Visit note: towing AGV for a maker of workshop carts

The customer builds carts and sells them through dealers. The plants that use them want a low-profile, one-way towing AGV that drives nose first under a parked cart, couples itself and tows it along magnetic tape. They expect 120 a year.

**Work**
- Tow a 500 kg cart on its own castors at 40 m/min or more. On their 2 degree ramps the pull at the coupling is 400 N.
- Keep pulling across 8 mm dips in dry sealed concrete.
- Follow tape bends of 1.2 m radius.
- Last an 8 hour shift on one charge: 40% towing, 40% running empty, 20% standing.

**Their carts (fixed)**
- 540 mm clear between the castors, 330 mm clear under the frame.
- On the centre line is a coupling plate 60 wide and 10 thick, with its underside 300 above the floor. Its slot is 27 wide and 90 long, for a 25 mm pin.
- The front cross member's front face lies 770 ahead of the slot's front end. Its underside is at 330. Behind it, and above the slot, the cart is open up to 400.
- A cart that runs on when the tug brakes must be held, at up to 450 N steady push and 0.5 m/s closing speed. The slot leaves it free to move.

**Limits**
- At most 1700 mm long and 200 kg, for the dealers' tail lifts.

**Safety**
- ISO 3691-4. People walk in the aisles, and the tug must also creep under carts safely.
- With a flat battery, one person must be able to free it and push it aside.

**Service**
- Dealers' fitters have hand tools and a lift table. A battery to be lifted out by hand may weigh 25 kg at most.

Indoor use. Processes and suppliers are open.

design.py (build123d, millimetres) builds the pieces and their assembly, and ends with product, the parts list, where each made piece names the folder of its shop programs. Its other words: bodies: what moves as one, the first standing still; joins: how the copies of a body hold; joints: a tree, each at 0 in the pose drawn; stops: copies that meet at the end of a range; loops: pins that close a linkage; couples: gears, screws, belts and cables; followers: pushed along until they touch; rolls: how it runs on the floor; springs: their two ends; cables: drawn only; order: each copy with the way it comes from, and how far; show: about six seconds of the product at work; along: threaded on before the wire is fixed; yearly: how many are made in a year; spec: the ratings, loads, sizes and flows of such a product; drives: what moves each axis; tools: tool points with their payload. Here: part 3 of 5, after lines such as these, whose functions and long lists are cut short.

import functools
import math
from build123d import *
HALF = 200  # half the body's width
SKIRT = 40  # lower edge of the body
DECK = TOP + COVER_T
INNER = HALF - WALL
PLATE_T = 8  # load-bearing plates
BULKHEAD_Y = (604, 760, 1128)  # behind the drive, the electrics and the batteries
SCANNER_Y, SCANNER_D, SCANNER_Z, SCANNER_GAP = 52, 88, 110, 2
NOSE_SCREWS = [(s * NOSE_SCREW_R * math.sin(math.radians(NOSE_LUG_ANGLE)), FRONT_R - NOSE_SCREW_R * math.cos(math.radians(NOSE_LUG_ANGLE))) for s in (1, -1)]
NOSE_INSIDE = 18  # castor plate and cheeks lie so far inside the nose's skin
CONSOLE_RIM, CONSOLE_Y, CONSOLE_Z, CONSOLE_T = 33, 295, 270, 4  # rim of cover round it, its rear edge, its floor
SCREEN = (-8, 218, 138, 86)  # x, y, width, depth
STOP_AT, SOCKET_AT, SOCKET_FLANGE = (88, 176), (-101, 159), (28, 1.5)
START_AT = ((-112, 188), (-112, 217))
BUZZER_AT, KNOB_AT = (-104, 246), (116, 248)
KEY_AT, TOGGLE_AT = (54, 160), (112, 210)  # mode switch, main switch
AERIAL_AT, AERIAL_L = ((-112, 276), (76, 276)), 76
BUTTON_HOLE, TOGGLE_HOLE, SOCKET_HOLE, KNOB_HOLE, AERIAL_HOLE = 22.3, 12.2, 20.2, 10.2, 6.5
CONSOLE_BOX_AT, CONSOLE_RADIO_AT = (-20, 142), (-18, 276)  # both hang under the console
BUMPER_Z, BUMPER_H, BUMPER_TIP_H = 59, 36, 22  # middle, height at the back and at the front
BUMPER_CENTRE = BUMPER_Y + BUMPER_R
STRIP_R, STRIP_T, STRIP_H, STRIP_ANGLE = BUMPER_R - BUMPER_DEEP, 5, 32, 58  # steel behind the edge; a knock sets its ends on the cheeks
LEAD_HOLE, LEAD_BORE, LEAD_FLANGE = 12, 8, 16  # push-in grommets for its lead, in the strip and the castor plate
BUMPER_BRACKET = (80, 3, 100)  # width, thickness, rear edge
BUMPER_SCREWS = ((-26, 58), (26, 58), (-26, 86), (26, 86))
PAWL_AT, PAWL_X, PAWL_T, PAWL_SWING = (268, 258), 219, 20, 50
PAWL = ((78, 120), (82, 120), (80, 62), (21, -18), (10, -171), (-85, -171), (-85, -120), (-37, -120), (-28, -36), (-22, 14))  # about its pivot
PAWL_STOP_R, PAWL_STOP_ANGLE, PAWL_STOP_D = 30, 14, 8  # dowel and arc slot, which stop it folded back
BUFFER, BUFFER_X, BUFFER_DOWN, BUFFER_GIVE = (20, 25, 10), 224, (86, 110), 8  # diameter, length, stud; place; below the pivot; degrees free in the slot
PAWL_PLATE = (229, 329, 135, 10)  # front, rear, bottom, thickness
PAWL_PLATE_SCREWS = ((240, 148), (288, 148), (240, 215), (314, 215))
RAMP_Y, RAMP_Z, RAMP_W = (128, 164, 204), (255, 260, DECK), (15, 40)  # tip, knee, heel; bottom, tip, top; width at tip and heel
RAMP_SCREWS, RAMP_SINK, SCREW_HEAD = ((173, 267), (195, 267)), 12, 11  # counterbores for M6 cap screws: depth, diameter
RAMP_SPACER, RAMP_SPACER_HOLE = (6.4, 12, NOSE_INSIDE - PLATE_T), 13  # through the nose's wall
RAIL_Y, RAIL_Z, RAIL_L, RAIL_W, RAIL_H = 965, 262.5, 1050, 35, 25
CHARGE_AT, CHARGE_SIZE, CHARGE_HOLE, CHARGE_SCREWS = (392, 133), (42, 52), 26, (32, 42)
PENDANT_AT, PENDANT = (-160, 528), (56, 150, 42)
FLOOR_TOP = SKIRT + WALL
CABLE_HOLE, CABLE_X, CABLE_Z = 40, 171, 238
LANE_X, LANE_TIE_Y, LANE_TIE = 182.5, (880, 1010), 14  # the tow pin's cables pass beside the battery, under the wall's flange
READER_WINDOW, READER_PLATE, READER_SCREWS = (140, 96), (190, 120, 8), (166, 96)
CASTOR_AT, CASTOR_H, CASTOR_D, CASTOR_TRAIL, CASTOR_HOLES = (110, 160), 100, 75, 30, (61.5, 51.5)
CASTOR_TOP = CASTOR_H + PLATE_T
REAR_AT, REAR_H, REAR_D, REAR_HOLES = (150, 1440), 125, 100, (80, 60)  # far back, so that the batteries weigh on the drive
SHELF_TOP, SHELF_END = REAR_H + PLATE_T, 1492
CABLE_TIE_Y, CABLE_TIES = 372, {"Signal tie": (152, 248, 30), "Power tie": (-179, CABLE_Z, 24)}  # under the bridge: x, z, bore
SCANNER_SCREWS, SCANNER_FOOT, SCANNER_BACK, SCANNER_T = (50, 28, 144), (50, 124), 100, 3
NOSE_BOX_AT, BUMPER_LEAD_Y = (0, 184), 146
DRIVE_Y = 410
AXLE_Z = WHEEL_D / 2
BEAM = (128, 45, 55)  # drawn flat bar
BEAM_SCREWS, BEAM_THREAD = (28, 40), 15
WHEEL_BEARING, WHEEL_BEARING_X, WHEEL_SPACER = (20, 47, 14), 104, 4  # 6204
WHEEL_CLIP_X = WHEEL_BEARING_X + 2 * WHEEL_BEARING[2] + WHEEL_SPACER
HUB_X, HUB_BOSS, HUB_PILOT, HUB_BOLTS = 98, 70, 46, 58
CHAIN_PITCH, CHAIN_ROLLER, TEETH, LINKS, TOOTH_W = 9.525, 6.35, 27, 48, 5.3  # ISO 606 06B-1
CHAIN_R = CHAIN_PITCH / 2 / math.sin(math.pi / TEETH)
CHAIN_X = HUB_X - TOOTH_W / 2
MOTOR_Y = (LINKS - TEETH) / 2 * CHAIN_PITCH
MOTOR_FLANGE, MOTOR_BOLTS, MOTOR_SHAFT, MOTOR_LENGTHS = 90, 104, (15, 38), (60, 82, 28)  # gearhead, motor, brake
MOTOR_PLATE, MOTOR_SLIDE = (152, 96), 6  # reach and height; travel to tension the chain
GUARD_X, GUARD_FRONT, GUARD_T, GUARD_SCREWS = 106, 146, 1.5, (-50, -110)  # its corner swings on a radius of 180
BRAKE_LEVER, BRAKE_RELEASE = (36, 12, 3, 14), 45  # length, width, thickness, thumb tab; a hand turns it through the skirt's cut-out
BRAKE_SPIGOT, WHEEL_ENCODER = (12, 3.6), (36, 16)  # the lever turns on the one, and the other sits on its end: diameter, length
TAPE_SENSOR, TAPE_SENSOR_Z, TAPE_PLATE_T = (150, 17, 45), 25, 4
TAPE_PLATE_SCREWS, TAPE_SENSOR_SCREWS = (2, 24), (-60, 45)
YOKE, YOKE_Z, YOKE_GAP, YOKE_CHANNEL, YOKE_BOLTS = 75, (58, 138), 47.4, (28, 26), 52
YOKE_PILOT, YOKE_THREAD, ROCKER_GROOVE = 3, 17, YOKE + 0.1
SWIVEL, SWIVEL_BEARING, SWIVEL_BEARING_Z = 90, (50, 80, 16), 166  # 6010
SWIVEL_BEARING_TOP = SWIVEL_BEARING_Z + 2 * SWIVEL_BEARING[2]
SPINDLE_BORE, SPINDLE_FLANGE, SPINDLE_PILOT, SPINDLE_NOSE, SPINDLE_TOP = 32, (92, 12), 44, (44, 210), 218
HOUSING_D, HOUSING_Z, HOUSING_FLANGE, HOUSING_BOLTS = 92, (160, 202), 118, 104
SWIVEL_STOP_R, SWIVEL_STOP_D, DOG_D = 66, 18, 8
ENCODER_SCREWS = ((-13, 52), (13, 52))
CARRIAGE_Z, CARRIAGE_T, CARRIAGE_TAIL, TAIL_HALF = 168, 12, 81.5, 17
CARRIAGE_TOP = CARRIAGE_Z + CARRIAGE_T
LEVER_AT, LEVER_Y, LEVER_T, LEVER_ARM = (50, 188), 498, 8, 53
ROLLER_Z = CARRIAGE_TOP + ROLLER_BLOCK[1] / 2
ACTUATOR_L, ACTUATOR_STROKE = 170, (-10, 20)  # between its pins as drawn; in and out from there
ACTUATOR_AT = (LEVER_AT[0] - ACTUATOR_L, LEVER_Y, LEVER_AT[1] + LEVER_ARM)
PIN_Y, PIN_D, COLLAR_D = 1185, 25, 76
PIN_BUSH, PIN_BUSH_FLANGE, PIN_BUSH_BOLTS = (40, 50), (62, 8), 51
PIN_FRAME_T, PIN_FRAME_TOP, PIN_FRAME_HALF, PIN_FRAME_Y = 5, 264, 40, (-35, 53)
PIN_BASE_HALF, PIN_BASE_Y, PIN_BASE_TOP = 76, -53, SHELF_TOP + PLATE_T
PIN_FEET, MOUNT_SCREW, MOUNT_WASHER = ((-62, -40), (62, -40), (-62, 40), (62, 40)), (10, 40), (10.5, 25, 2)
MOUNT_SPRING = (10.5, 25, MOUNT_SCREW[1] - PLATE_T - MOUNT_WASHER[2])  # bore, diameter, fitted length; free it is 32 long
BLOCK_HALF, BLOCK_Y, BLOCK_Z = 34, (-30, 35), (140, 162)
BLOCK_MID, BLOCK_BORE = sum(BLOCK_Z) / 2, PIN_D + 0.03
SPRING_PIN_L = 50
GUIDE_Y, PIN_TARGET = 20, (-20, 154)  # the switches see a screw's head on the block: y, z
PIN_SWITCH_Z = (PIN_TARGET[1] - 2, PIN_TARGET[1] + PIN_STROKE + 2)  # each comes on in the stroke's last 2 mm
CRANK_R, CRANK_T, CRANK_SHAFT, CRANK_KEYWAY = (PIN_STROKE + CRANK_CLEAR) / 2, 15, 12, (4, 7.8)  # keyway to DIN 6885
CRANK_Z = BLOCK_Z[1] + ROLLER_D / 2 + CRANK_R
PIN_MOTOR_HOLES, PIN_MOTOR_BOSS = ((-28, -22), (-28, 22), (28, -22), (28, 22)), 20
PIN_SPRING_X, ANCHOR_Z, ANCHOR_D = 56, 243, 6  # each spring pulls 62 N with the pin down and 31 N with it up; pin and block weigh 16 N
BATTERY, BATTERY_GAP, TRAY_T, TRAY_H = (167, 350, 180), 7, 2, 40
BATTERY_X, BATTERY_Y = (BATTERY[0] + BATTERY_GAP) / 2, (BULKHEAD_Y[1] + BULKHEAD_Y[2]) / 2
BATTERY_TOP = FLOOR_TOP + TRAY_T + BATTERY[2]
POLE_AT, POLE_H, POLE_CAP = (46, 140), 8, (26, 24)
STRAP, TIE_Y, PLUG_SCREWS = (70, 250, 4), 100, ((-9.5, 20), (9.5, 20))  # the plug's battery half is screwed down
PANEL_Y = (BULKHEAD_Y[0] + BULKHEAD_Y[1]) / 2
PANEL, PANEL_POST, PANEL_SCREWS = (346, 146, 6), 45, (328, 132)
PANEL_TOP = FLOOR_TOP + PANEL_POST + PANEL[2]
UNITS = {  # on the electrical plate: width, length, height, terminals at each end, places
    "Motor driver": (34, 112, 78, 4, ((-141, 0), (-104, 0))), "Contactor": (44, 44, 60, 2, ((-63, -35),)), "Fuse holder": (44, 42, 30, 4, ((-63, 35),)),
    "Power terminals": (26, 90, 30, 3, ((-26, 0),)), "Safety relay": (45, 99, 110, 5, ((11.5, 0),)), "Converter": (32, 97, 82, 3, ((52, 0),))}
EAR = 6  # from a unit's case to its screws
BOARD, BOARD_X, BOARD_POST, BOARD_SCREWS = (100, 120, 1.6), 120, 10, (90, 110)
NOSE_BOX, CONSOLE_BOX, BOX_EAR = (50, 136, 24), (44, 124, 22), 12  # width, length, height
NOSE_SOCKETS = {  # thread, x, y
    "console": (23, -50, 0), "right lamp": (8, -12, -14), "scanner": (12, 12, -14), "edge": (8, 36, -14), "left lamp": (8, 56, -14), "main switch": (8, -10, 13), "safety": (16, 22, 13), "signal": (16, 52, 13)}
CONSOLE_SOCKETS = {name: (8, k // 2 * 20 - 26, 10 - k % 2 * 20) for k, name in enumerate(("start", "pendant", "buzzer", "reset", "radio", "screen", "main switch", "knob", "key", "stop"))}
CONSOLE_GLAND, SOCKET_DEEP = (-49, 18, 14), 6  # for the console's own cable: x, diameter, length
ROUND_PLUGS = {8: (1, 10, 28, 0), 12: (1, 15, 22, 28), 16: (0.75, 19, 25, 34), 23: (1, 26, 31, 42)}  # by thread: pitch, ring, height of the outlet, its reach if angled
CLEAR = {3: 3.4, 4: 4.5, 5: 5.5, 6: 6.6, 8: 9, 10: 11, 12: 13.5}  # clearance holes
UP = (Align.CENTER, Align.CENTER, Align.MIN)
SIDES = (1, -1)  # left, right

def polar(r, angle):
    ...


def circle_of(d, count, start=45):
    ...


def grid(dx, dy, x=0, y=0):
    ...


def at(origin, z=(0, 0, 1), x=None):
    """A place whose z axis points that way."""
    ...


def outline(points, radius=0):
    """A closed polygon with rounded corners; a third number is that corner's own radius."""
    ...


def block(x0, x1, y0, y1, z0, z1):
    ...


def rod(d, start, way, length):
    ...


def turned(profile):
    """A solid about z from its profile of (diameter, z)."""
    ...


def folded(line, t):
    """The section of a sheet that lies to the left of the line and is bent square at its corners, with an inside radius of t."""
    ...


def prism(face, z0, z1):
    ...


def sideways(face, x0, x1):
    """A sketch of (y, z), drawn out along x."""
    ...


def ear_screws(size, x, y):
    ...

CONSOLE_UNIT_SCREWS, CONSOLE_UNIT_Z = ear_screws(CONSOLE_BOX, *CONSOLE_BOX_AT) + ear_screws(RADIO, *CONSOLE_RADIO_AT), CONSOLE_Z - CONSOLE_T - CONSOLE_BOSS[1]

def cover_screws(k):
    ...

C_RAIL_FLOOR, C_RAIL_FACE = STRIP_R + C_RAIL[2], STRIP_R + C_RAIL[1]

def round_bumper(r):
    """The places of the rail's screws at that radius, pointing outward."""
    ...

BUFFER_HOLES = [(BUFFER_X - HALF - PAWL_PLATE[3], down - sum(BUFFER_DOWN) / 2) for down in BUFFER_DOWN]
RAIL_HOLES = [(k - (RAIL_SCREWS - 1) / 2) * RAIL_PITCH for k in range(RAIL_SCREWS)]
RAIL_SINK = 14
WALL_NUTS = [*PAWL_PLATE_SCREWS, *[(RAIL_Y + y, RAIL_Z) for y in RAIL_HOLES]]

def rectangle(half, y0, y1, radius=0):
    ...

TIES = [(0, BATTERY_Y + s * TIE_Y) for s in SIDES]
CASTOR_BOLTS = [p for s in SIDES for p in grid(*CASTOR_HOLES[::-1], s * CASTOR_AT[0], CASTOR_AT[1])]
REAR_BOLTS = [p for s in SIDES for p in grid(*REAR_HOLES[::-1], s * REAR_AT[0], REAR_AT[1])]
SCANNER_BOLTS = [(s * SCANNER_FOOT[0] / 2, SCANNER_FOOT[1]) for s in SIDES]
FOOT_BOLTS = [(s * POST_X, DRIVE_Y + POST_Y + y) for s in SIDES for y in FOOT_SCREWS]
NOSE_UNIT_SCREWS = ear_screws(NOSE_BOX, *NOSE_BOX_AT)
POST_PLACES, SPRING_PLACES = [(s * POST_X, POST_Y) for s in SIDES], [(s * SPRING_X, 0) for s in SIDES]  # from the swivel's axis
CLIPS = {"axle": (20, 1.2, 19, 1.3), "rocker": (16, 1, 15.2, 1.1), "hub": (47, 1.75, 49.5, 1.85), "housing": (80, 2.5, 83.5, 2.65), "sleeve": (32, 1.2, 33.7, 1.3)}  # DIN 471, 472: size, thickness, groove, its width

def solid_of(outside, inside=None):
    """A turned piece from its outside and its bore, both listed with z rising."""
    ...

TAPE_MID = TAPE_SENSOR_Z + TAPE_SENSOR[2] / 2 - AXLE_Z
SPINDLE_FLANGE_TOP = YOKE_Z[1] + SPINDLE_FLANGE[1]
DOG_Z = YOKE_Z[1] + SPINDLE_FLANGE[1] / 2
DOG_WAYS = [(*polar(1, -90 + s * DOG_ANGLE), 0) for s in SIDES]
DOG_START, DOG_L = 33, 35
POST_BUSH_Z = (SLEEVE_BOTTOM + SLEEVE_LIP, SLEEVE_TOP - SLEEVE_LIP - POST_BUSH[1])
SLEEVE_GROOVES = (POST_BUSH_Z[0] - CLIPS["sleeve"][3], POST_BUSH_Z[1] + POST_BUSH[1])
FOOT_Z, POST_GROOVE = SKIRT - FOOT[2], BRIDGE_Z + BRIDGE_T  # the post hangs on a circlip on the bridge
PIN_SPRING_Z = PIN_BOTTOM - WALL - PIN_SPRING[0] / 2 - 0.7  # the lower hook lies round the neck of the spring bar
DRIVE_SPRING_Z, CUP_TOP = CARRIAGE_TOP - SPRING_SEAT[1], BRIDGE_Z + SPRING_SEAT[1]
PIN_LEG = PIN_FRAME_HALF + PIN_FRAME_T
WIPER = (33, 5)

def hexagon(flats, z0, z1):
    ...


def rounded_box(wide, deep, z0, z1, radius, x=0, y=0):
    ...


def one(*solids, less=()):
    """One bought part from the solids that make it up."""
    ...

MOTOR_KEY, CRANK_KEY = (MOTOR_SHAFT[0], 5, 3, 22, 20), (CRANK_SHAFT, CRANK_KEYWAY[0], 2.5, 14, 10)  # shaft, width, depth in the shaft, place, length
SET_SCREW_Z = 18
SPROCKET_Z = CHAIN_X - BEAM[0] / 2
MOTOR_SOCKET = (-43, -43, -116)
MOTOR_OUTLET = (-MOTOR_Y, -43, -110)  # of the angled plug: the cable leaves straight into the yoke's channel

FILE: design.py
def make_gearhead():
    holes = [rod(8, (x, y, 0), (0, 0, -1), 18) for x, y in circle_of(MOTOR_BOLTS, 4)]
    return one(rounded_box(MOTOR_FLANGE, MOTOR_FLANGE, -MOTOR_LENGTHS[0], 0, 6), rod(34, (0, 0, 0), (0, 0, 1), 3), less=[*holes, rod(MOTOR_SHAFT[0] + 0.1, (0, 0, -20), (0, 0, 1), 23)])


def make_drive_motor():
    top, low, half = -MOTOR_LENGTHS[0], -sum(MOTOR_LENGTHS[:2]), MOTOR_FLANGE / 2
    x, y, z = MOTOR_SOCKET
    fins = [Rot(0, 0, a) * block(half - 3, half, k * 10 - 2, k * 10 + 2, low + 8, top - 8) for a in (0, 90, 270) for k in range(-3, 4)]
    return one(rounded_box(MOTOR_FLANGE, MOTOR_FLANGE, low, top, 8), block(x - 14, x + 6, y - 7, y + 20, z - 12, z + 8),
               less=[*fins, rod(10, (x - 14, y, z - 2), (1, 0, 0), 8)])


def make_motor_plug():
    (x, y, z), (end, _, mouth) = MOTOR_SOCKET, MOTOR_OUTLET
    return one(block(x - 14, end - 7, y - 7, y + 7, z - 10, mouth), rod(10, (x - 14, y, z - 2), (1, 0, 0), 7.5))


BRAKE_END = -sum(MOTOR_LENGTHS)


def make_brake():
    d, long = BRAKE_SPIGOT
    return one(solid_of([(d, BRAKE_END - long), (d, BRAKE_END), (70, BRAKE_END), (76, BRAKE_END + 3), (76, BRAKE_END + MOTOR_LENGTHS[2])]))


def make_brake_lever():
    # it hangs down while the brake works; turned, its cam holds the brake open
    long, wide, t, tab = BRAKE_LEVER
    face = BRAKE_END - 0.2
    return one(rod(2 * wide, (0, 0, face), (0, 0, -1), t), block(-wide / 2, wide / 2, 0, long, face - t, face), block(-wide / 2, wide / 2, long - t, long, face - tab, face),
               less=[rod(BRAKE_SPIGOT[0] + 0.1, (0, 0, face), (0, 0, -1), t)])


def make_release_switch():
    # drawn pressed: only a lever that is home keeps its contact closed
    edge = -BRAKE_LEVER[1] / 2
    return one(block(edge - 9, edge - 1, 19, 31, BRAKE_END - 8, BRAKE_END), rod(2.4, (edge, 27, BRAKE_END - 1.7), (-1, 0, 0), 2))


ENCODER_END = BRAKE_END - BRAKE_SPIGOT[1] - WHEEL_ENCODER[1]
ENCODER_OUTLET = (0, -WHEEL_ENCODER[0] / 2 - 6, ENCODER_END + WHEEL_ENCODER[1] / 2)


def make_wheel_encoder():
    d, long = WHEEL_ENCODER
    return one(solid_of([(d - 2, ENCODER_END), (d, ENCODER_END + 1), (d, ENCODER_END + long)]), rod(9, ENCODER_OUTLET, (0, 1, 0), 10))


def key_shape(shaft, wide, deep, z, long, grow=0):
    with BuildPart(mode=Mode.PRIVATE) as key:
        with BuildSketch(Plane.XZ.offset(shaft / 2 - deep)):
            with Locations((0, z)):
                SlotOverall(long + grow, wide, rotation=90)
        extrude(amount=wide)
    return key.part


def make_key(sizes):
    return one(key_shape(*sizes))


def make_motor_shaft():
    d, long = MOTOR_SHAFT
    return one(solid_of([(d, -19.9), (d, long - 1), (d - 2, long)]), less=[key_shape(*MOTOR_KEY, 0.1)])


def toothed(phase):
    """The teeth of a sprocket about z = 0, with a roller's seat at that angle."""
    seat, tip, step = CHAIN_ROLLER / 2 + 0.08, CHAIN_R + 2.2, 360 / TEETH
    with BuildPart(mode=Mode.PRIVATE) as disc:
        with BuildSketch():
            with BuildLine():
                for k in range(TEETH):
                    turn = lambda x, y: tuple(Vector(x, y).rotate(Axis.Z, phase + k * step))[:2]
                    x, y = polar(seat, 110)
                    ThreePointArc(turn(CHAIN_R + x, -y), turn(CHAIN_R - seat, 0), turn(CHAIN_R + x, y))
                    Polyline(turn(CHAIN_R + x, y), turn(*polar(tip, 0.44 * step)), turn(*polar(tip, 0.56 * step)), turn(*tuple(Vector(CHAIN_R + x, -y).rotate(Axis.Z, step))[:2]))
            make_face()
        extrude(amount=TOOTH_W / 2, both=True)
    return disc.part


def make_wheel_sprocket():
    return one(toothed(90), less=[rod(d, (x, y, -5), (0, 0, 1), 10) for d, (x, y) in [(HUB_PILOT, (0, 0))] + [(CLEAR[6], p) for p in circle_of(HUB_BOLTS, 4)]])


def make_motor_sprocket():
    d = MOTOR_SHAFT[0]
    cuts = [rod(d, (0, 0, 0), (0, 0, 1), 40), block(-2.5, 2.5, -d / 2 - 2.3, 0, 0, 40), rod(5, (0, 0, SET_SCREW_Z), (0, -1, 0), 22)]
    return one(Pos(0, 0, SPROCKET_Z) * toothed(90 - 180 / TEETH), rod(42, (0, 0, 9), (0, 0, 1), SPROCKET_Z - 9), less=cuts)


def chain_pins():
    run, pins = MOTOR_Y / CHAIN_PITCH, []
    for s in range(LINKS // 2):  # along the upper run and round the motor's sprocket; the rest is the same, half a turn on
        pins.append(Vector(s * CHAIN_PITCH, CHAIN_R) if s < run else Vector(MOTOR_Y, 0) + Vector(0, CHAIN_R).rotate(Axis.Z, -(s - run) * 360 / TEETH))
    return pins + [Vector(MOTOR_Y, 0) - p for p in pins]


def make_chain():
    pins, high, inside = chain_pins(), 8.2, 5.72
    with BuildPart() as chain:
        with BuildSketch(Plane.XY.offset(inside / 2), Plane.XY.offset(-inside / 2 - 1.4)):  # inner plates
            with Locations((MOTOR_Y / 2, 0)):
                SlotCenterToCenter(MOTOR_Y, 2 * CHAIN_R + high - 1)
                SlotCenterToCenter(MOTOR_Y, 2 * CHAIN_R - high + 1, mode=Mode.SUBTRACT)
        extrude(amount=1.4)
        with BuildSketch(Plane.XY.offset(inside / 2 + 1.4), Plane.XY.offset(-inside / 2 - 2.4)):  # outer plates
            with Locations(*[Location((p + q) / 2, (0, 0, math.degrees(math.atan2(q.Y - p.Y, q.X - p.X)))) for p, q in zip(pins[::2], pins[1::2])]):
                SlotCenterToCenter(CHAIN_PITCH, high)
        extrude(amount=1)
        with Locations(*pins):
            Cylinder(CHAIN_ROLLER / 2, inside)
    return chain.part


def make_tape_sensor():
    wide, deep, high = TAPE_SENSOR
    y = -MOTOR_PLATE[0] - TAPE_PLATE_T
    return one(rounded_box(wide, deep, TAPE_MID - high / 2, TAPE_MID + high / 2, 3, 0, y - deep / 2), rod(10, (40, y - deep / 2, TAPE_MID), (0, 0, 1), high / 2 + 8),
               less=[rod(d, (x, y - deep, TAPE_MID), (0, 1, 0), long) for x in TAPE_SENSOR_SCREWS for d, long in ((CLEAR[4], deep), (8, 5))])


def make_read_head():
    foot, top = CARRIAGE_TOP + 8, SPINDLE_TOP
    return one(block(-18, 18, 47, 57, foot, foot + 4), block(-8, 8, 47, 57, foot, top), block(-8, 8, 35.5, 57, SPINDLE_NOSE[1], top), less=[rod(CLEAR[4], (x, y, foot), (0, 0, 1), 4) for x, y in ENCODER_SCREWS])


# ---------------------------------------------------------------- lift actuator: x from its rear pin, as drawn 10 mm out
def fork(x):
    return [block(x - 13, x + 13, -LEVER_T / 2 - 0.2, LEVER_T / 2 + 0.2, -12, 12), rod(8.05, (x, -12, 0), (0, 1, 0), 24)]


def make_actuator():
    gear = Rot(0, 90, 0) * rounded_box(80, 42, 18, 46, 18, 19)
    return one(rod(20, (-10, 0, 0), (1, 0, 0), 30), gear, rod(33, (46, 0, 0), (1, 0, 0), 92), rod(38, (46, 0, -38), (1, 0, 0), 52), less=[*fork(0), rod(20.1, (50, 0, 0), (1, 0, 0), 90)])


def make_actuator_rod():
    return one(rod(20, (61, 0, 0), (1, 0, 0), ACTUATOR_L - 51), less=[*fork(ACTUATOR_L), block(ACTUATOR_L - 20, ACTUATOR_L, -LEVER_T / 2 - 0.2, LEVER_T / 2 + 0.2, -12, 12)])


# ---------------------------------------------------------------- tow pin's bought parts
def make_pin_bush():
    (d, long), (flange, t) = PIN_BUSH, PIN_BUSH_FLANGE
    return one(turned([(PIN_D + 0.05, t - long), (d, t - long), (d, 0), (flange, 0), (flange, t), (PIN_D + 0.05, t)]), less=[rod(CLEAR[5], (x, y, 0), (0, 0, 1), t) for x, y in circle_of(PIN_BUSH_BOLTS, 4)])


PIN_MOTOR_END = (-162, 0, -32)


def make_pin_motor():
    # the mounting face is z = 0, the shaft points to +z
    holes = [rod(5, (x, y, 0), (0, 0, -1), 10) for x, y in PIN_MOTOR_HOLES]
    return one(rounded_box(90, 70, -48, 0, 6, -8), rod(60, PIN_MOTOR_END, (1, 0, 0), 109), rod(PIN_MOTOR_BOSS, (0, 0, 0), (0, 0, 1), 2),
               less=[*holes, rod(CRANK_SHAFT + 0.1, (0, 0, -20), (0, 0, 1), 22)])


def make_pin_motor_shaft():
    return one(solid_of([(CRANK_SHAFT, -19.9), (CRANK_SHAFT, 21.5), (CRANK_SHAFT - 1, 22)]), less=[key_shape(*CRANK_KEY, 0.1)])


def make_proximity_switch():
    return one(solid_of([(8, 0), (8, 26), (6, 26), (6, 30)]))


# ---------------------------------------------------------------- castors: the plate's top is z = 0, they roll along x
def castor_wheel(d, wide, hub, axle):
    half = [(axle + 0.2, hub / 2 - 0.2), (axle + 12, hub / 2 - 0.2), (axle + 12, 0.2 * wide), (0.72 * d, 0.2 * wide), (0.74 * d, wide / 2), (d, wide / 2, 0.18 * wide)]
    return one(turned(half + [(p[0], -p[1], *p[2:]) for p in half[::-1]]))


def castor_legs(top, axle_at, hub, axle, wide):
    (x, z), t = axle_at, 2.5
    side = outline([(-wide / 2, top), (x - 1.3 * axle, z + axle), (x - 1.3 * axle, z - 1.3 * axle, axle), (x + 1.3 * axle, z - 1.3 * axle, axle), (wide / 2, top - 12), (wide / 2, top)]).face()
    legs = [Rot(90, 0, 0) * prism(side, y, y + t) for y in (hub / 2, -hub / 2 - t)]
    bolt = [at((x, 0, z), (0, s, 0)) * hexagon(1.6 * axle, hub / 2 + t, hub / 2 + t + 0.6 * axle) for s in SIDES]
    return [*legs, *bolt, rod(axle, (x, -hub / 2, z), (0, 1, 0), hub)]


def make_castor_top():
    holes = [rod(8.2, (x, y, 0), (0, 0, -1), 3) for x, y in grid(*CASTOR_HOLES)]
    return one(rounded_box(77, 67, -2.5, 0, 6), solid_of([(14, -16.5), (14, -14.2), (10, -14.2), (10, -6.8), (46, -6.8), (36, -2.5)]), less=holes)


def make_castor_fork():
    return one(*castor_legs(-11.5, (-CASTOR_TRAIL, CASTOR_D / 2 - CASTOR_H), 32, 8, 50), block(-25, 25, -18.5, 18.5, -14, -11.5), solid_of([(50, -11.5), (46, -7)]), less=[rod(10.2, (0, 0, 0), (0, 0, -1), 20)])


def make_castor_wheel():
    return castor_wheel(CASTOR_D, 25, 32, 8)


def make_rear_fork():
    return one(rounded_box(100, 85, -2.5, 0, 8), *castor_legs(-2.5, (0, REAR_D / 2 - REAR_H), 40, 10, 56), less=[rod(CLEAR[8], (x, y, 0), (0, 0, -1), 2.5) for x, y in grid(*REAR_HOLES)])


def make_rear_wheel():
    return castor_wheel(REAR_D, 32, 40, 10)


# ---------------------------------------------------------------- electrical units
def make_unit(wide, long, high, terminals, *_):
    """A case on a foot with a screw ear at each end, and a block of screw terminals at each end of its top."""
    blocks = [block(-wide / 2 + 2, wide / 2 - 2, s * (long / 2 - 2), s * (long / 2 - 14), high - 8, high) for s in SIDES]
    mouths = [rod(4, ((k + 0.5) * (wide - 4) / terminals - wide / 2 + 2, s * (long / 2 - 8), high), (0, 0, -1), 3) for s in SIDES for k in range(terminals)]
    ears = [rod(CLEAR[4], (0, s * (long / 2 + EAR), 0), (0, 0, 1), 3) for s in SIDES]
    return one(rounded_box(wide, long, 0, high - 8, 2), rounded_box(min(wide, 30), long + 4 * EAR - 2, 0, 3, 3), *blocks, less=mouths + ears)


def distribution_box(size, sockets, *more):
    """Its length lies along x, with a screw ear at each end."""
    wide, long, high = size
    holes = [rod(CLEAR[4], (x, y, 0), (0, 0, 1), 3) for x, y in ear_screws(size, 0, 0)] + [rod(m, (x, y, high), (0, 0, -1), SOCKET_DEEP + 1) for m, x, y in sockets.values()]
    return one(rounded_box(long, wide, 0, high, 4), rounded_box(long + 4 * EAR - 2, BOX_EAR, 0, 3, 3), *more, less=holes)


def make_nose_terminals():
    return distribution_box(NOSE_BOX, NOSE_SOCKETS)


def make_console_terminals():
    (x, d, long), high = CONSOLE_GLAND, CONSOLE_BOX[2]
    return distribution_box(CONSOLE_BOX, CONSOLE_SOCKETS, Pos(x, 0) * hexagon(d - 2, high, high + long))


def make_round_plug(m):
    # the socket's face is z = 0; an angled plug's cable leaves along x
    _, grip, high, reach = ROUND_PLUGS[m]
    body, screw = grip - 2, [(m, -SOCKET_DEEP), (m, 0), (grip, 0), (grip, 0.4 * high)]
    if not reach:
        return one(solid_of([*screw, (body, 0.4 * high), (body, high - 8), (body - 2, high)]))
    return one(solid_of([*screw, (body, 0.4 * high), (body, high + body / 2, 3)]), rod(body - 2, (0, 0, high), (1, 0, 0), reach))


def make_battery():
    wide, long, high = BATTERY
    poles = [(POLE_AT[0], s * POLE_AT[1], high + POLE_H) for s in SIDES]
    grips = [block(-45, 25, s * (long / 2 - 14), s * (long / 2 - 44), high - 18, high) for s in SIDES]  # the handles fold into them
    return one(rounded_box(wide - 2, long - 2, 0, high - 24, 8), rounded_box(wide, long, high - 24, high, 8), *[rod(18, p, (0, 0, -1), POLE_H) for p in poles],
               less=grips + [rod(6, p, (0, 0, -1), 12) for p in poles])


def make_pole_cap():
    d, high = POLE_CAP
    return one(turned([(0, -9), (6, -9), (6, 0), (d - 4, 0), (d - 4, 2 - POLE_H), (d, 2 - POLE_H), (d, high, 3), (0, high)]))


def make_battery_plug():
    return one(rounded_box(37, 81, 0, 16, 2), less=[block(s * 17, s * 19, -1, 1, 0, 16) for s in SIDES] + [rod(3.6, (x, y, 0), (0, 0, 1), 16) for x, y in PLUG_SCREWS])


def make_charge_socket():
    # z points out of the flank
    return one(rounded_box(*CHARGE_SIZE, 0, 3, 3), rounded_box(24, 36, 3, 6, 3), rod(5, (-12, 18, 4), (1, 0, 0), 24), rod(CHARGE_HOLE - 0.5, (0, 0, 0), (0, 0, -1), 13),
               less=[rod(CLEAR[3], (x, y, 0), (0, 0, 1), 3) for x, y in grid(*CHARGE_SCREWS)])


SCANNER_HOOD = 173


def scanner_display():
    return block(-13, 13, 0, SCANNER_Y - SCANNER_D / 2 + 4, 124, 150) & rod(SCANNER_D, (0, SCANNER_Y, 0), (0, 0, 1), DECK)


def make_scanner_base():
    dx, dz, z = SCANNER_SCREWS
    holes = [rod(5, (x, SCANNER_BACK, z), (0, -1, 0), 10) for x, z in grid(dx, dz, 0, z)]
    return one(rod(SCANNER_D, (0, SCANNER_Y, SCANNER_Z), (0, 0, 1), SCANNER_HOOD - SCANNER_Z), block(-SCANNER_D / 2, SCANNER_D / 2, SCANNER_Y, SCANNER_BACK, SCANNER_Z, SCANNER_HOOD),
               less=[*holes, block(-13, 13, 0, SCANNER_Y - SCANNER_D / 2 + 4, 124, 150), block(-6, 6, 0, SCANNER_Y - SCANNER_D / 2 + 4, 150, SCANNER_HOOD)])


def make_scanner():
    z, d = SCANNER_HOOD, SCANNER_D
    optics = Pos(0, SCANNER_Y) * solid_of([(d, z), (d, z + 4), (d - 8, z + 7), (66, z + 9), (66, z + 20), (82, z + 42), (82, z + 49), (76, z + 51)])
    strip = block(-6, 6, 0, SCANNER_Y - d / 2 + 4, 150, z) & rod(d, (0, SCANNER_Y, 0), (0, 0, 1), DECK)
    return one(optics, strip, block(-d / 2, d / 2, SCANNER_Y + 22, SCANNER_BACK, z, z + 51))


def make_scanner_display():
    lamps = [rod(3, (x, 0, z), (0, 1, 0), SCANNER_Y - SCANNER_D / 2 + 2) for x in (-9, 9) for z in (132, 144)]
    return one(scanner_display(), less=[*lamps, block(-3.5, 3.5, 0, SCANNER_Y - SCANNER_D / 2 + 1, 127, 138)])


# ---------------------------------------------------------------- on the console: its floor is z = 0
BUTTON_DEEP, SCREEN_DEEP, KEY_DEEP = 36, 28, 30


def panel_body(*head):
    """A 22 mm panel device with that head."""
    return turned([(0, -BUTTON_DEEP), (18, -BUTTON_DEEP), (18, -16), (22, -16), (22, 0), *head])


def make_stop_button():
    return one(panel_body((40, 0), (40, 1), (29, 1), (29, 5), (20, 7), (16, 7), (16, 11), (0, 11)))


def make_stop_head():
    return one(turned([(0, 11), (30, 11), (34, 13), (34, 21, 3), (20, 23), (0, 23)]))


def make_start_button():
    return one(panel_body((26, 0), (26, 7, 1), (21, 7), (21, 9, 0.8), (0, 9)))


def make_buzzer():
    return one(panel_body((28, 0), (28, 14, 1), (23, 14), (23, 8), (0, 8)))


def make_toggle_switch():
    lever = at((0, 0, 8), (0, 0.15, 1)) * turned([(0, 0), (4, 0), (6, 18, 2), (0, 19)])
    return one(rounded_box(17.5, 26, -CONSOLE_T - 20, -CONSOLE_T, 2), rod(12, (0, 0, -CONSOLE_T), (0, 0, 1), CONSOLE_T + 11), lever)

def make_key_switch():
    barrel = turned([(0, -KEY_DEEP), (11, -KEY_DEEP), (11, -14), (12, -14), (12, 1), (16, 1), (16, 4), (13, 5), (0, 5)])
    return one(barrel, block(-3, 3, -1, 1, 5, 14), rod(16, (0, -1, 19), (0, 1, 0), 2), less=[rod(4, (0, -1, 22), (0, 1, 0), 2)])


def make_legend_plate():
    return one(rounded_box(20, 32, 0, 1, 3, 0, -4), less=[rod(TOGGLE_HOLE, (0, 0, 0), (0, 0, 1), 1)])


def make_potentiometer():
    return one(solid_of([(24, -CONSOLE_T - 12), (24, -CONSOLE_T), (10, -CONSOLE_T), (10, 4), (6, 4), (6, 13)]))


def make_knob():
    return one(turned([(18, 1), (23, 1), (23, 16, 1.5), (0, 16), (0, 13), (5.98, 13), (5.98, 5), (18, 5)]))


def make_aerial():
    return one(turned([(0, -12), (6, -12), (6, 0), (10, 0), (10, 11, 2), (0, 11)]), at((0, 0, 7), (1, 0, 0)) * turned([(0, 0), (7.6, 0), (7, AERIAL_L, 2), (0, AERIAL_L)]))


def make_screen():
    _, _, wide, deep = SCREEN
    holes = [rod(4, (s * 40, 0, -SCREEN_DEEP), (0, 0, 1), 9) for s in SIDES]
    return one(rounded_box(wide, deep, 0, 5, 4), rounded_box(wide - 8, deep - 8, -SCREEN_DEEP, 0, 2), less=[*holes, block(8 - wide / 2, wide / 2 - 8, 7 - deep / 2, deep / 2 - 7, 4, 5)])


def make_screen_glass():
    _, _, wide, deep = SCREEN
    return one(block(8 - wide / 2, wide / 2 - 8, 7 - deep / 2, deep / 2 - 7, 4, 4.8))


def make_screen_clamp():
    half, low = SCREEN[2] / 2 + 2, -SCREEN_DEEP - 2
    return one(Rot(90, 0, 0) * prism(folded([(-half, -CONSOLE_T), (-half, low), (half, low), (half, -CONSOLE_T)], 2).face(), -12, 12), less=[rod(CLEAR[4], (s * 40, 0, low), (0, 0, 1), 2) for s in SIDES])


def make_pendant_socket():
    wide, t = SOCKET_FLANGE
    return one(rod(20, (0, 0, -16), (0, 0, 1), 27), rounded_box(wide, wide, 0, t, 4), less=[rod(17, (0, 0, -2), (0, 0, 1), 13)])


PLUG_H, BOOT_H = 44, 26


def make_pendant_plug():
    body = turned([(0, -1.5), (16.7, -1.5), (16.7, 11), (20, 11), (20, 3), (25, 3), (25, 17), (21, 18), (21, 30), (17, 38), (17, PLUG_H), (0, PLUG_H)])
    return one(body, block(-12, 12, -3, 3, PLUG_H - 6, PLUG_H), less=[Rot(0, 0, a) * block(12, 13, -0.6, 0.6, 4, 16) for a in range(0, 360, 20)])


def make_plug_boot():
    return one(solid_of([(11, PLUG_H), (10, PLUG_H + BOOT_H)]))


# ---------------------------------------------------------------- the pendant lies on the deck, on its coiled cable
COIL_D, COIL_PITCH = 19, 5
COIL_Z = DECK + COIL_D / 2
GLAND_L = 40
COIL = [(-112, 236, 368), (-128, 256, 356), (-150, 268, 322), (-152, 286, COIL_Z + 3), (-112, 306, COIL_Z), (-52, 334, COIL_Z), (6, 392, COIL_Z), (46, 458, COIL_Z), (46, 520, COIL_Z), (6, 552, COIL_Z),
        (-44, 528, COIL_Z), (-70, 460, COIL_Z), (-88, 392, COIL_Z), (-126, 364, COIL_Z), (-157, 386, COIL_Z + 3), (PENDANT_AT[0], PENDANT_AT[1] - PENDANT[1] / 2 - GLAND_L, DECK + 16)]


def make_coiled_cable():
    path = Edge.make_spline(COIL)
    count, across, rings = 2 * round(path.length / COIL_PITCH), Vector(0, 0, 1), []
    for k in range(count + 1):
        centre, way = path @ (k / count), path % (k / count) if k < count - 1 else Vector(0, 1, 0)
        across = (across - way * across.dot(way)).normalized()
        centre = Vector(centre.X, centre.Y, max(centre.Z, COIL_Z))
        rings.append(Wire.make_circle(COIL_D / 2 - 1.4 * (1 - k % 2), Plane(centre, x_dir=across, z_dir=way)))
    return Part() + Solid.make_loft(rings, ruled=True)


PENDANT_SCREWS = [(y, 12) for y in (-62, 20, 62)]


def make_pendant():
    wide, long, high = PENDANT
    with BuildPart() as pendant:
        Box(wide, long, high, align=UP)
        fillet(pendant.edges(), 6)
        add(rounded_box(wide + 3, long - 20, high / 2, high / 2 + 3, 4))  # the seam of its two halves
        add(rod(26, (0, -long / 2, 16), (0, -1, 0), 6))
        add([rod(12, (wide / 2 - 6, y, z), (1, 0, 0), 8) for y, z in PENDANT_SCREWS])
    return pendant.part


def make_pendant_gland():
    return one(at((0, -PENDANT[1] / 2, 16), (0, -1, 0)) * solid_of([(22, 6), (22, 16), (17, GLAND_L)]))


def make_pendant_screw():
    return one(turned([(0, 0), (7, 0), (7, 1), (4, 2.2), (0, 2.2)]), less=[block(-2, 2, -0.5, 0.5, 1, 3), block(-0.5, 0.5, -2, 2, 1, 3)])


def make_enabling_switch():
    # under the fingers, on the far side
    return one(sideways(rectangle(30, 8, 19, 4).face(), -PENDANT[0] / 2 - 6, -PENDANT[0] / 2))


def make_pendant_keys():
    wide, long, high = PENDANT
    return one(rounded_box(wide - 16, long - 24, high, high + 1, 4), *[rod(20, (0, k * 28 - 42, high), (0, 0, 1), 4) for k in range(4)])


# ================================================================ where each piece stands
HERE = [Location()]
DRIVE, PIN, DECK_PANEL, PANEL_AT = Pos(0, DRIVE_Y, 0), Pos(0, PIN_Y, 0), Pos(0, 0, CONSOLE_Z), Pos(0, PANEL_Y, PANEL_TOP)
HALVES = [Pos(0, DRIVE_Y, AXLE_Z) * Rot(0, 0, a) for a in (0, 180)]  # the drive unit's left and right half
WHEELS = [h * at((0, 0, 0), (1, 0, 0)) for h in HALVES]
MOTORS = [h * at((BEAM[0] / 2, -MOTOR_Y, 0), (1, 0, 0), (0, -1, 0)) for h in HALVES]
CHAINS = [h * at((CHAIN_X, 0, 0), (1, 0, 0), (0, -1, 0)) for h in HALVES]
POSTS, SPRINGS = ([DRIVE * Pos(*place) for place in places] for places in (POST_PLACES, SPRING_PLACES))
CASTORS = [Location((s * CASTOR_AT[0], CASTOR_AT[1], CASTOR_H), (0, 0, -90)) for s in SIDES]
REAR_FORKS = [Location((s * REAR_AT[0], REAR_AT[1], REAR_H), (0, 0, -90)) for s in SIDES]
ROCKER_AT = DRIVE * at((0, YOKE / 2, AXLE_Z), (0, -1, 0))
LEVER_PIVOT = (LEVER_AT[0], LEVER_Y, LEVER_AT[1])
LUG_FACE = LEVER_Y - LEVER_T / 2 - 1
CLEVISES = [at((ACTUATOR_AT[0] + x, LEVER_Y + 10, ACTUATOR_AT[2]), (0, 1, 0)) for x in (0, ACTUATOR_L)]
PIN_MOTOR_AT = PIN * at((0, PIN_FRAME_Y[1] + PIN_FRAME_T, CRANK_Z), (0, -1, 0))
CRANK_AT = PIN * at((0, PIN_FRAME_Y[1] - 2, CRANK_Z), (0, -1, 0), (0, 0, -1))
PIN_SWITCHES = [PIN * at((PIN_FRAME_HALF, PIN_TARGET[0], z), (1, 0, 0)) for z in PIN_SWITCH_Z]  # set 1 mm from the target
STRAP_TOP = BATTERY_TOP + STRAP[2]
POLES, POLE_TOP = [(s * (BATTERY_X + POLE_AT[0]), BATTERY_Y + end * POLE_AT[1]) for end in (1, -1) for s in SIDES], BATTERY_TOP + POLE_H  # plus, minus, then the link's two
READER_TOP = FLOOR_TOP + READER_PLATE[2]
SCREEN_AT = DECK_PANEL * Pos(*SCREEN[:2])
UPWARD, DOWNWARD = (0, 0, 1), (0, 0, -1)


def level(points, z, way=UPWARD, frames=HERE):
    """Places at one height, in each of the frames."""
    return [frame * at((x, y, z), way) for frame in frames for x, y in points]


def flanks(points, x, out=1):
    """Places that point out of both flanks, or into them, the left ones first."""
    return [at((s * x, y, z), (s * out, 0, 0)) for s in SIDES for y, z in points]


def stacked(frames, *heights):
    return [frame * Pos(0, 0, z) for frame in frames for z in heights]


def on_console(*points, z=0):
    return level(points, z, frames=[DECK_PANEL])


PAWL_DOWEL = [tuple(Vector(*PAWL_AT) + Vector(*polar(PAWL_STOP_R, PAWL_STOP_ANGLE)))[:2]]
PAWL_BACK = (Vector(0, *PAWL[4]) - Vector(0, *PAWL[3])).normalized()  # down the lower arm's rear edge
BUFFER_WAY = PAWL_BACK.rotate(Axis.X, -90)
BUFFER_MID = Vector(0, *PAWL_AT) + Vector(0, *PAWL[3]) + PAWL_BACK * ((sum(BUFFER_DOWN) / 2 + PAWL[3][1]) / -PAWL_BACK.Z) - BUFFER_WAY * BUFFER[1]
BUFFER_BLOCKS = [at(BUFFER_MID + (s * (HALF + PAWL_PLATE[3]), 0, 0), BUFFER_WAY, (s, 0, 0)) for s in SIDES]
NOSE_BOX_PLACE, CONSOLE_BOX_PLACE = Pos(*NOSE_BOX_AT, CASTOR_TOP), at((*CONSOLE_BOX_AT, CONSOLE_UNIT_Z), DOWNWARD)
PLUG_SIZES, PLUG_WAYS = {"Sensor plug": 8, "Scanner plug": 12, "Harness plug": 16, "Console plug": 23}, {8: 0, 12: -90, 16: 90, 23: 180}
NOSE_PLUGS, CONSOLE_PLUGS = ({name: (m, place * Location((x, y, box[2]), (0, 0, PLUG_WAYS[m]))) for name, (m, x, y) in sockets.items()}
                             for place, box, sockets in ((NOSE_BOX_PLACE, NOSE_BOX, NOSE_SOCKETS), (CONSOLE_BOX_PLACE, CONSOLE_BOX, CONSOLE_SOCKETS)))
BULKHEAD_HOLES = [[at((x, y, z), (0, 1, 0)) for x, z in ((CABLE_X, CABLE_Z), (-CABLE_X, CABLE_Z), LEVER_AT)] for y in BULKHEAD_Y]
BULKHEAD_USED = (3, 2, 1)  # of each bulkhead's holes, so many take cables
PLACES = {
    **{name: HERE for name in (
        "Left wall", "Right wall", "Rear wall", "Front frame", "Floor", "Castor plate", "Wheel shelf", "Drive bridge", "Nose", "Left lens", "Right lens", "Left lamp", "Right lamp", "Console",
        "Front cover", "Battery lid", "Rear cover", "Bumper", "Tape switch", "Bumper rail", "Bumper strip", "Bumper bracket", "Scanner", "Scanner base", "Scanner display", "Scanner bracket", "Coiled cable", *CABLE_TIES)},
    "Bulkhead": [Pos(0, y) for y in BULKHEAD_Y], "Cheek": [Pos(s * (HALF - NOSE_INSIDE + PLATE_T / 2), 0) for s in SIDES],
    "Shelf rib": [Pos(0, PIN_Y + PIN_FRAME_Y[1])], "Lever lug": [Pos(0, LUG_FACE)], "Actuator lug": [Pos(0, LEVER_Y)],
    "Grommet": [place for row, used in zip(BULKHEAD_HOLES, BULKHEAD_USED) for place in row[:used]],
    "Blanking plug": [place for row, used in zip(BULKHEAD_HOLES, BULKHEAD_USED) for place in row[used:]], "Lane tie": [Pos(0, y) for y in LANE_TIE_Y],
    "Bumper cap": [Location(), Location((0, 0, 2 * BUMPER_Z), (0, 180, 0))],
    "Lead grommet": [at((0, BUMPER_LEAD_Y, CASTOR_TOP), DOWNWARD), at((0, BUMPER_CENTRE - math.sqrt((STRIP_R - STRIP_T) ** 2 - (LEAD_FLANGE / 2) ** 2), BUMPER_Z), (0, -1, 0))],
    "Ramp spacer": flanks(RAMP_SCREWS, HALF - RAMP_SPACER[2]),
    # pawls, ramps and rails
    "Left pawl": [Pos(PAWL_X, *PAWL_AT)], "Right pawl": [Pos(-PAWL_X, *PAWL_AT)], "Left pawl plate": [Pos(HALF, 0)], "Right pawl plate": [Pos(-HALF, 0)],
    "Left ramp": [Pos(HALF, 0)], "Right ramp": [Pos(-HALF, 0)], "Rail": [Location((s * HALF, RAIL_Y, RAIL_Z), (0, 0, 90 - 90 * s)) for s in SIDES],
    "Pawl spacer": flanks([PAWL_AT], HALF + PAWL_PLATE[3]), "Pawl pivot": flanks([PAWL_AT], HALF), "Pawl bush": flanks([PAWL_AT], PAWL_X), "Pawl dowel": flanks(PAWL_DOWEL, HALF + 1),
    "Left pawl spring": [Pos(HALF + PAWL_PLATE[3], *PAWL_AT)], "Right pawl spring": [Pos(-HALF - PAWL_PLATE[3], *PAWL_AT)],
    "Pawl nut": flanks([PAWL_AT], INNER, -1), "Weld nut": flanks(WALL_NUTS, INNER, -1),
    "Buffer block": BUFFER_BLOCKS, "Pawl buffer": level(BUFFER_HOLES, 0, frames=BUFFER_BLOCKS),
    # castors
    "Castor top": CASTORS, "Castor fork": CASTORS, "Castor wheel": [c * at((-CASTOR_TRAIL, 0, CASTOR_D / 2 - CASTOR_H), (0, 1, 0)) for c in CASTORS],
    "Rear fork": REAR_FORKS, "Rear wheel": [c * at((0, 0, REAR_D / 2 - REAR_H), (0, 1, 0)) for c in REAR_FORKS],
    # drive unit
    **{name: HALVES[:1] for name in ("Axle beam", "Sensor plate", "Tape sensor")}, "Motor plate": HALVES, "Chain guard": HALVES,
    **{name: WHEELS for name in ("Axle", "Wheel hub", "Tread")}, "Chain": CHAINS, "Wheel sprocket": CHAINS,
    **{name: MOTORS for name in ("Gearhead", "Drive motor", "Motor plug", "Brake", "Brake lever", "Release switch", "Wheel encoder", "Motor shaft", "Motor key", "Motor sprocket")},
    **{name: stacked(WHEELS, WHEEL_BEARING_X, WHEEL_CLIP_X - WHEEL_BEARING[2]) for name in ("Wheel inner ring", "Wheel outer ring")},
    "Bearing spacer": stacked(WHEELS, WHEEL_BEARING_X + WHEEL_BEARING[2]), "Axle circlip": stacked(WHEELS, WHEEL_CLIP_X), "Hub circlip": stacked(WHEELS, WHEEL_CLIP_X),
    "Motor washer": level(circle_of(MOTOR_BOLTS, 4), PLATE_T, frames=MOTORS),
    "Rocker bush": [h * at((0, BEAM[1] / 2, 0), (0, -1, 0)) for h in HALVES], "Rocker pin": [ROCKER_AT], "Rocker circlip": stacked([ROCKER_AT], ROCKER_GROOVE + 0.05),
    **{name: [DRIVE] for name in ("Yoke", "Spindle", "Swivel housing", "Carriage", "Read head")},
    **{name: stacked([DRIVE], SWIVEL_BEARING_Z, SWIVEL_BEARING_Z + SWIVEL_BEARING[2]) for name in ("Swivel inner ring", "Swivel outer ring")},
    "Housing circlip": stacked([DRIVE], SWIVEL_BEARING_Z - CLIPS["housing"][1]), "Locknut": stacked([DRIVE], SWIVEL_BEARING_TOP), "Magnet ring": stacked([DRIVE], SPINDLE_NOSE[1]),
    "Swivel dog": [DRIVE * at(Vector(way) * DOG_START + (0, 0, DOG_Z), way, UPWARD) for way in DOG_WAYS],
    **{name: level([(0, -SWIVEL_STOP_R)], CARRIAGE_Z, DOWNWARD, [DRIVE]) for name in ("Swivel stop", "Stop sleeve")},
    "Guide sleeve": POSTS, "Guide post": POSTS, "Post foot": stacked(POSTS, FOOT_Z), "Post circlip": stacked(POSTS, POST_GROOVE),
    "Foot nut": level(FOOT_BOLTS, FLOOR_TOP), "Foot washer": level(FOOT_BOLTS, FOOT_Z, DOWNWARD),
    "Post bush": stacked(POSTS, *POST_BUSH_Z), "Sleeve circlip": stacked(POSTS, *[z + 0.05 for z in SLEEVE_GROOVES]),
    "Drive spring": stacked(SPRINGS, DRIVE_SPRING_Z), "Cage screw": stacked(SPRINGS, DRIVE_SPRING_Z), "Spring cup": SPRINGS,
    "Roller block": [DRIVE], "Lift roller": [DRIVE * at((0, CARRIAGE_TAIL, ROLLER_Z), (0, 1, 0))], "Lift lever": [Pos(LEVER_PIVOT)],
    "Lever bush": [at((LEVER_AT[0], LUG_FACE + 1, LEVER_AT[1]), (0, 1, 0))], "Lever pivot": [at((LEVER_AT[0], LUG_FACE, LEVER_AT[1]), (0, 1, 0))],
    "Lift actuator": [Pos(ACTUATOR_AT)], "Actuator rod": [Pos(ACTUATOR_AT)], "Clevis pin": CLEVISES, "Clevis clip": stacked(CLEVISES, -20.82),
    # tow pin
    **{name: [PIN] for name in ("Pin base", "Pin top plate", "Pin motor plate", "Tow pin", "Pin collar", "Pin block", "Spring bar")},
    "Pin cheek": [PIN * Pos(s * (PIN_LEG - PIN_FRAME_T / 2), 0) for s in SIDES],
    "Pin bush": stacked([PIN], PIN_FRAME_TOP), "Wiper": stacked([PIN], DECK - WIPER[1]), "Pin motor": [PIN_MOTOR_AT], "Pin motor shaft": [PIN_MOTOR_AT], "Crank key": [PIN_MOTOR_AT],
    "Crank": [CRANK_AT], "Crank roller": [CRANK_AT * Pos(CRANK_R, 0, CRANK_T)], "Pin spring": [PIN * Location((s * PIN_SPRING_X, 0, PIN_SPRING_Z), (0, 0, 90)) for s in SIDES],
    "Guide screw": flanks([(PIN_Y + GUIDE_Y, BLOCK_MID)], BLOCK_HALF), "Spring anchor": flanks([(PIN_Y, ANCHOR_Z)], PIN_LEG),
    "Cross pin": [PIN * at((0, -SPRING_PIN_L / 2, BLOCK_MID), (0, -1, 0))], "Pin damper": stacked([PIN], BLOCK_Z[1]),
    **{name: level(PIN_FEET, z, frames=[PIN]) for name, z in (("Mount screw", SHELF_TOP), ("Mount spring", PIN_BASE_TOP), ("Mount washer", PIN_BASE_TOP + MOUNT_SPRING[2]))},
    "Pin switch": PIN_SWITCHES, "Pin switch nut": stacked(PIN_SWITCHES, PIN_FRAME_T),
    # batteries and electrics
    "Battery tray": [Pos(0, BATTERY_Y)], "Battery": [Location((s * BATTERY_X, BATTERY_Y, FLOOR_TOP + TRAY_T), (0, 0, 90 - 90 * s)) for s in SIDES],
    "Battery strap": [Pos(0, BATTERY_Y, BATTERY_TOP)], "Battery plug": [Pos(0, BATTERY_Y, STRAP_TOP)], "Wing nut": level(TIES, STRAP_TOP), "Tie nut": level(TIES, SKIRT, DOWNWARD),
    "Plug washer": level(PLUG_SCREWS, STRAP_TOP + 16, frames=[Pos(0, BATTERY_Y)]), "Pole fuse": level(POLES[:1], POLE_TOP), "Pole cap": level(POLES[1:], POLE_TOP),
    "Charge socket": flanks([CHARGE_AT], HALF)[:1], "Reader plate": [Pos(0, PANEL_Y, FLOOR_TOP)], "Card reader": [Location((0, PANEL_Y, READER_TOP), (0, 0, 90))],
    "Panel standoff": level(grid(*PANEL_SCREWS, 0, PANEL_Y), FLOOR_TOP), "Electrical plate": stacked([PANEL_AT], -PANEL[2]),
    **{name: level(unit[4], 0, frames=[PANEL_AT]) for name, unit in UNITS.items()},
    "Board standoff": level(grid(*BOARD_SCREWS, BOARD_X, PANEL_Y), PANEL_TOP), "Control board": [PANEL_AT * Pos(BOARD_X, 0, BOARD_POST)],
    "Nose terminals": [NOSE_BOX_PLACE], "Console terminals": [CONSOLE_BOX_PLACE], "Console insert": level(CONSOLE_UNIT_SCREWS, CONSOLE_UNIT_Z, DOWNWARD),
    "Radio": [at((*CONSOLE_RADIO_AT, CONSOLE_UNIT_Z), DOWNWARD, (0, 1, 0))],
    **{name: [plug for sockets in (NOSE_PLUGS, CONSOLE_PLUGS) for thread_size, plug in sockets.values() if thread_size == m] for name, m in PLUG_SIZES.items()},
    # console and pendant
    **{name: [SCREEN_AT] for name in ("Screen", "Screen glass", "Screen clamp")}, "Stop button": on_console(STOP_AT), "Stop head": on_console(STOP_AT),
    "Start button": on_console(*START_AT), "Buzzer": on_console(BUZZER_AT), "Button nut": on_console(STOP_AT, *START_AT, BUZZER_AT, z=-CONSOLE_T - 3),
    "Toggle switch": on_console(TOGGLE_AT), "Key switch": on_console(KEY_AT), "Legend plate": on_console(KEY_AT, TOGGLE_AT),
    "Toggle nut": on_console(TOGGLE_AT, z=1), "Key switch nut": on_console(KEY_AT, z=-CONSOLE_T - 2),
    **{name: on_console(KNOB_AT) for name in ("Potentiometer", "Potentiometer nut", "Knob")},
    "Aerial": [place * Rot(0, 0, a) for place, a in zip(on_console(*AERIAL_AT), (0, 180))], "Aerial nut": on_console(*AERIAL_AT, z=-CONSOLE_T - 2),
    **{name: on_console(SOCKET_AT) for name in ("Pendant socket", "Pendant plug", "Plug boot")}, "Socket nut": on_console(SOCKET_AT, z=-CONSOLE_T - 2.8),
    **{name: [Pos(*PENDANT_AT, DECK)] for name in ("Pendant", "Pendant gland", "Pendant keys", "Enabling switch")},
    "Pendant screw": [Pos(*PENDANT_AT, DECK) * at((PENDANT[0] / 2 + 2, y, z), (1, 0, 0)) for y, z in PENDANT_SCREWS],
}
SCREWS = {  # standard and places
    "Front cover screw": ("ISO10642 M4x8", level(cover_screws(0), DECK)), "Lid screw": ("ISO10642 M4x8", level(cover_screws(1), DECK)), "Rear cover screw": ("ISO10642 M4x8", level(cover_screws(2), DECK)),
    "Nose screw": ("ISO4762 M8x20", level(NOSE_SCREWS, CASTOR_H, DOWNWARD)), "Ramp screw": ("ISO4762 M6x45", flanks(RAMP_SCREWS, HALF + RAMP_W[1] - RAMP_SINK)),
    "Rail screw": ("ISO4762 M6x30", flanks([(RAIL_Y + y, RAIL_Z) for y in RAIL_HOLES], HALF + RAIL_W - RAIL_SINK)),
    "Pawl plate screw": ("ISO10642 M6x20", flanks(PAWL_PLATE_SCREWS, HALF + PAWL_PLATE[3])),
    "Bumper screw": ("ISO4762 M6x10", level(BUMPER_SCREWS, CASTOR_H - BUMPER_BRACKET[1], DOWNWARD)), "Bumper rail screw": ("ISO10642 M4x8", round_bumper(C_RAIL_FLOOR)),
    "Castor bolt": ("ISO4017 M8x12", level(CASTOR_BOLTS, CASTOR_H - 2.5, DOWNWARD)), "Rear castor screw": ("ISO4762 M8x12", level(REAR_BOLTS, REAR_H - 2.5, DOWNWARD)),
    "Scanner screw": ("ISO4762 M5x10", [at((x, SCANNER_BACK + SCANNER_T, z), (0, 1, 0)) for x, z in grid(*SCANNER_SCREWS[:2], 0, SCANNER_SCREWS[2])]),
    "Scanner foot screw": ("ISO4762 M6x10", level(SCANNER_BOLTS, CASTOR_TOP + SCANNER_T)), "Nose unit screw": ("ISO4762 M4x10", level(NOSE_UNIT_SCREWS, CASTOR_TOP + 3)),
    "Motor plate screw": ("ISO10642 M6x20", level(grid(*BEAM_SCREWS), BEAM[0] / 2 + PLATE_T, frames=WHEELS)),
    "Motor bolt": ("ISO4017 M8x25", level(circle_of(MOTOR_BOLTS, 4), PLATE_T + 1.6, frames=MOTORS)),
    "Sprocket set screw": ("ISO4026 M5x10", [m * at((0, -MOTOR_SHAFT[0] / 2 - 12, SET_SCREW_Z), (0, -1, 0)) for m in MOTORS]),
    "Sprocket screw": ("ISO4762 M6x16", level(circle_of(HUB_BOLTS, 4), HUB_X - TOOTH_W, DOWNWARD, WHEELS)),
    "Guard screw": ("ISO7380 M4x8", level([((BEAM[0] + PLATE_T) / 2, y) for y in GUARD_SCREWS], MOTOR_PLATE[1] / 2 + GUARD_T, frames=HALVES)),
    "Sensor plate screw": ("ISO4762 M4x12", [HALVES[0] * at(((BEAM[0] + PLATE_T) / 2, -MOTOR_PLATE[0] - TAPE_PLATE_T, z), (0, -1, 0)) for z in TAPE_PLATE_SCREWS]),
    "Tape sensor screw": ("ISO4762 M4x16", [HALVES[0] * at((x, 5 - MOTOR_PLATE[0] - TAPE_PLATE_T - TAPE_SENSOR[1], TAPE_MID), (0, -1, 0)) for x in TAPE_SENSOR_SCREWS]),
    "Spindle screw": ("ISO4762 M8x25", level(grid(YOKE_BOLTS, YOKE_BOLTS), SPINDLE_FLANGE_TOP, frames=[DRIVE])),
    "Housing screw": ("ISO4762 M6x20", level(circle_of(HOUSING_BOLTS, 4), CARRIAGE_TOP + 8, frames=[DRIVE])),
    "Read head screw": ("ISO4762 M4x10", level(ENCODER_SCREWS, CARRIAGE_TOP + 12, frames=[DRIVE])),
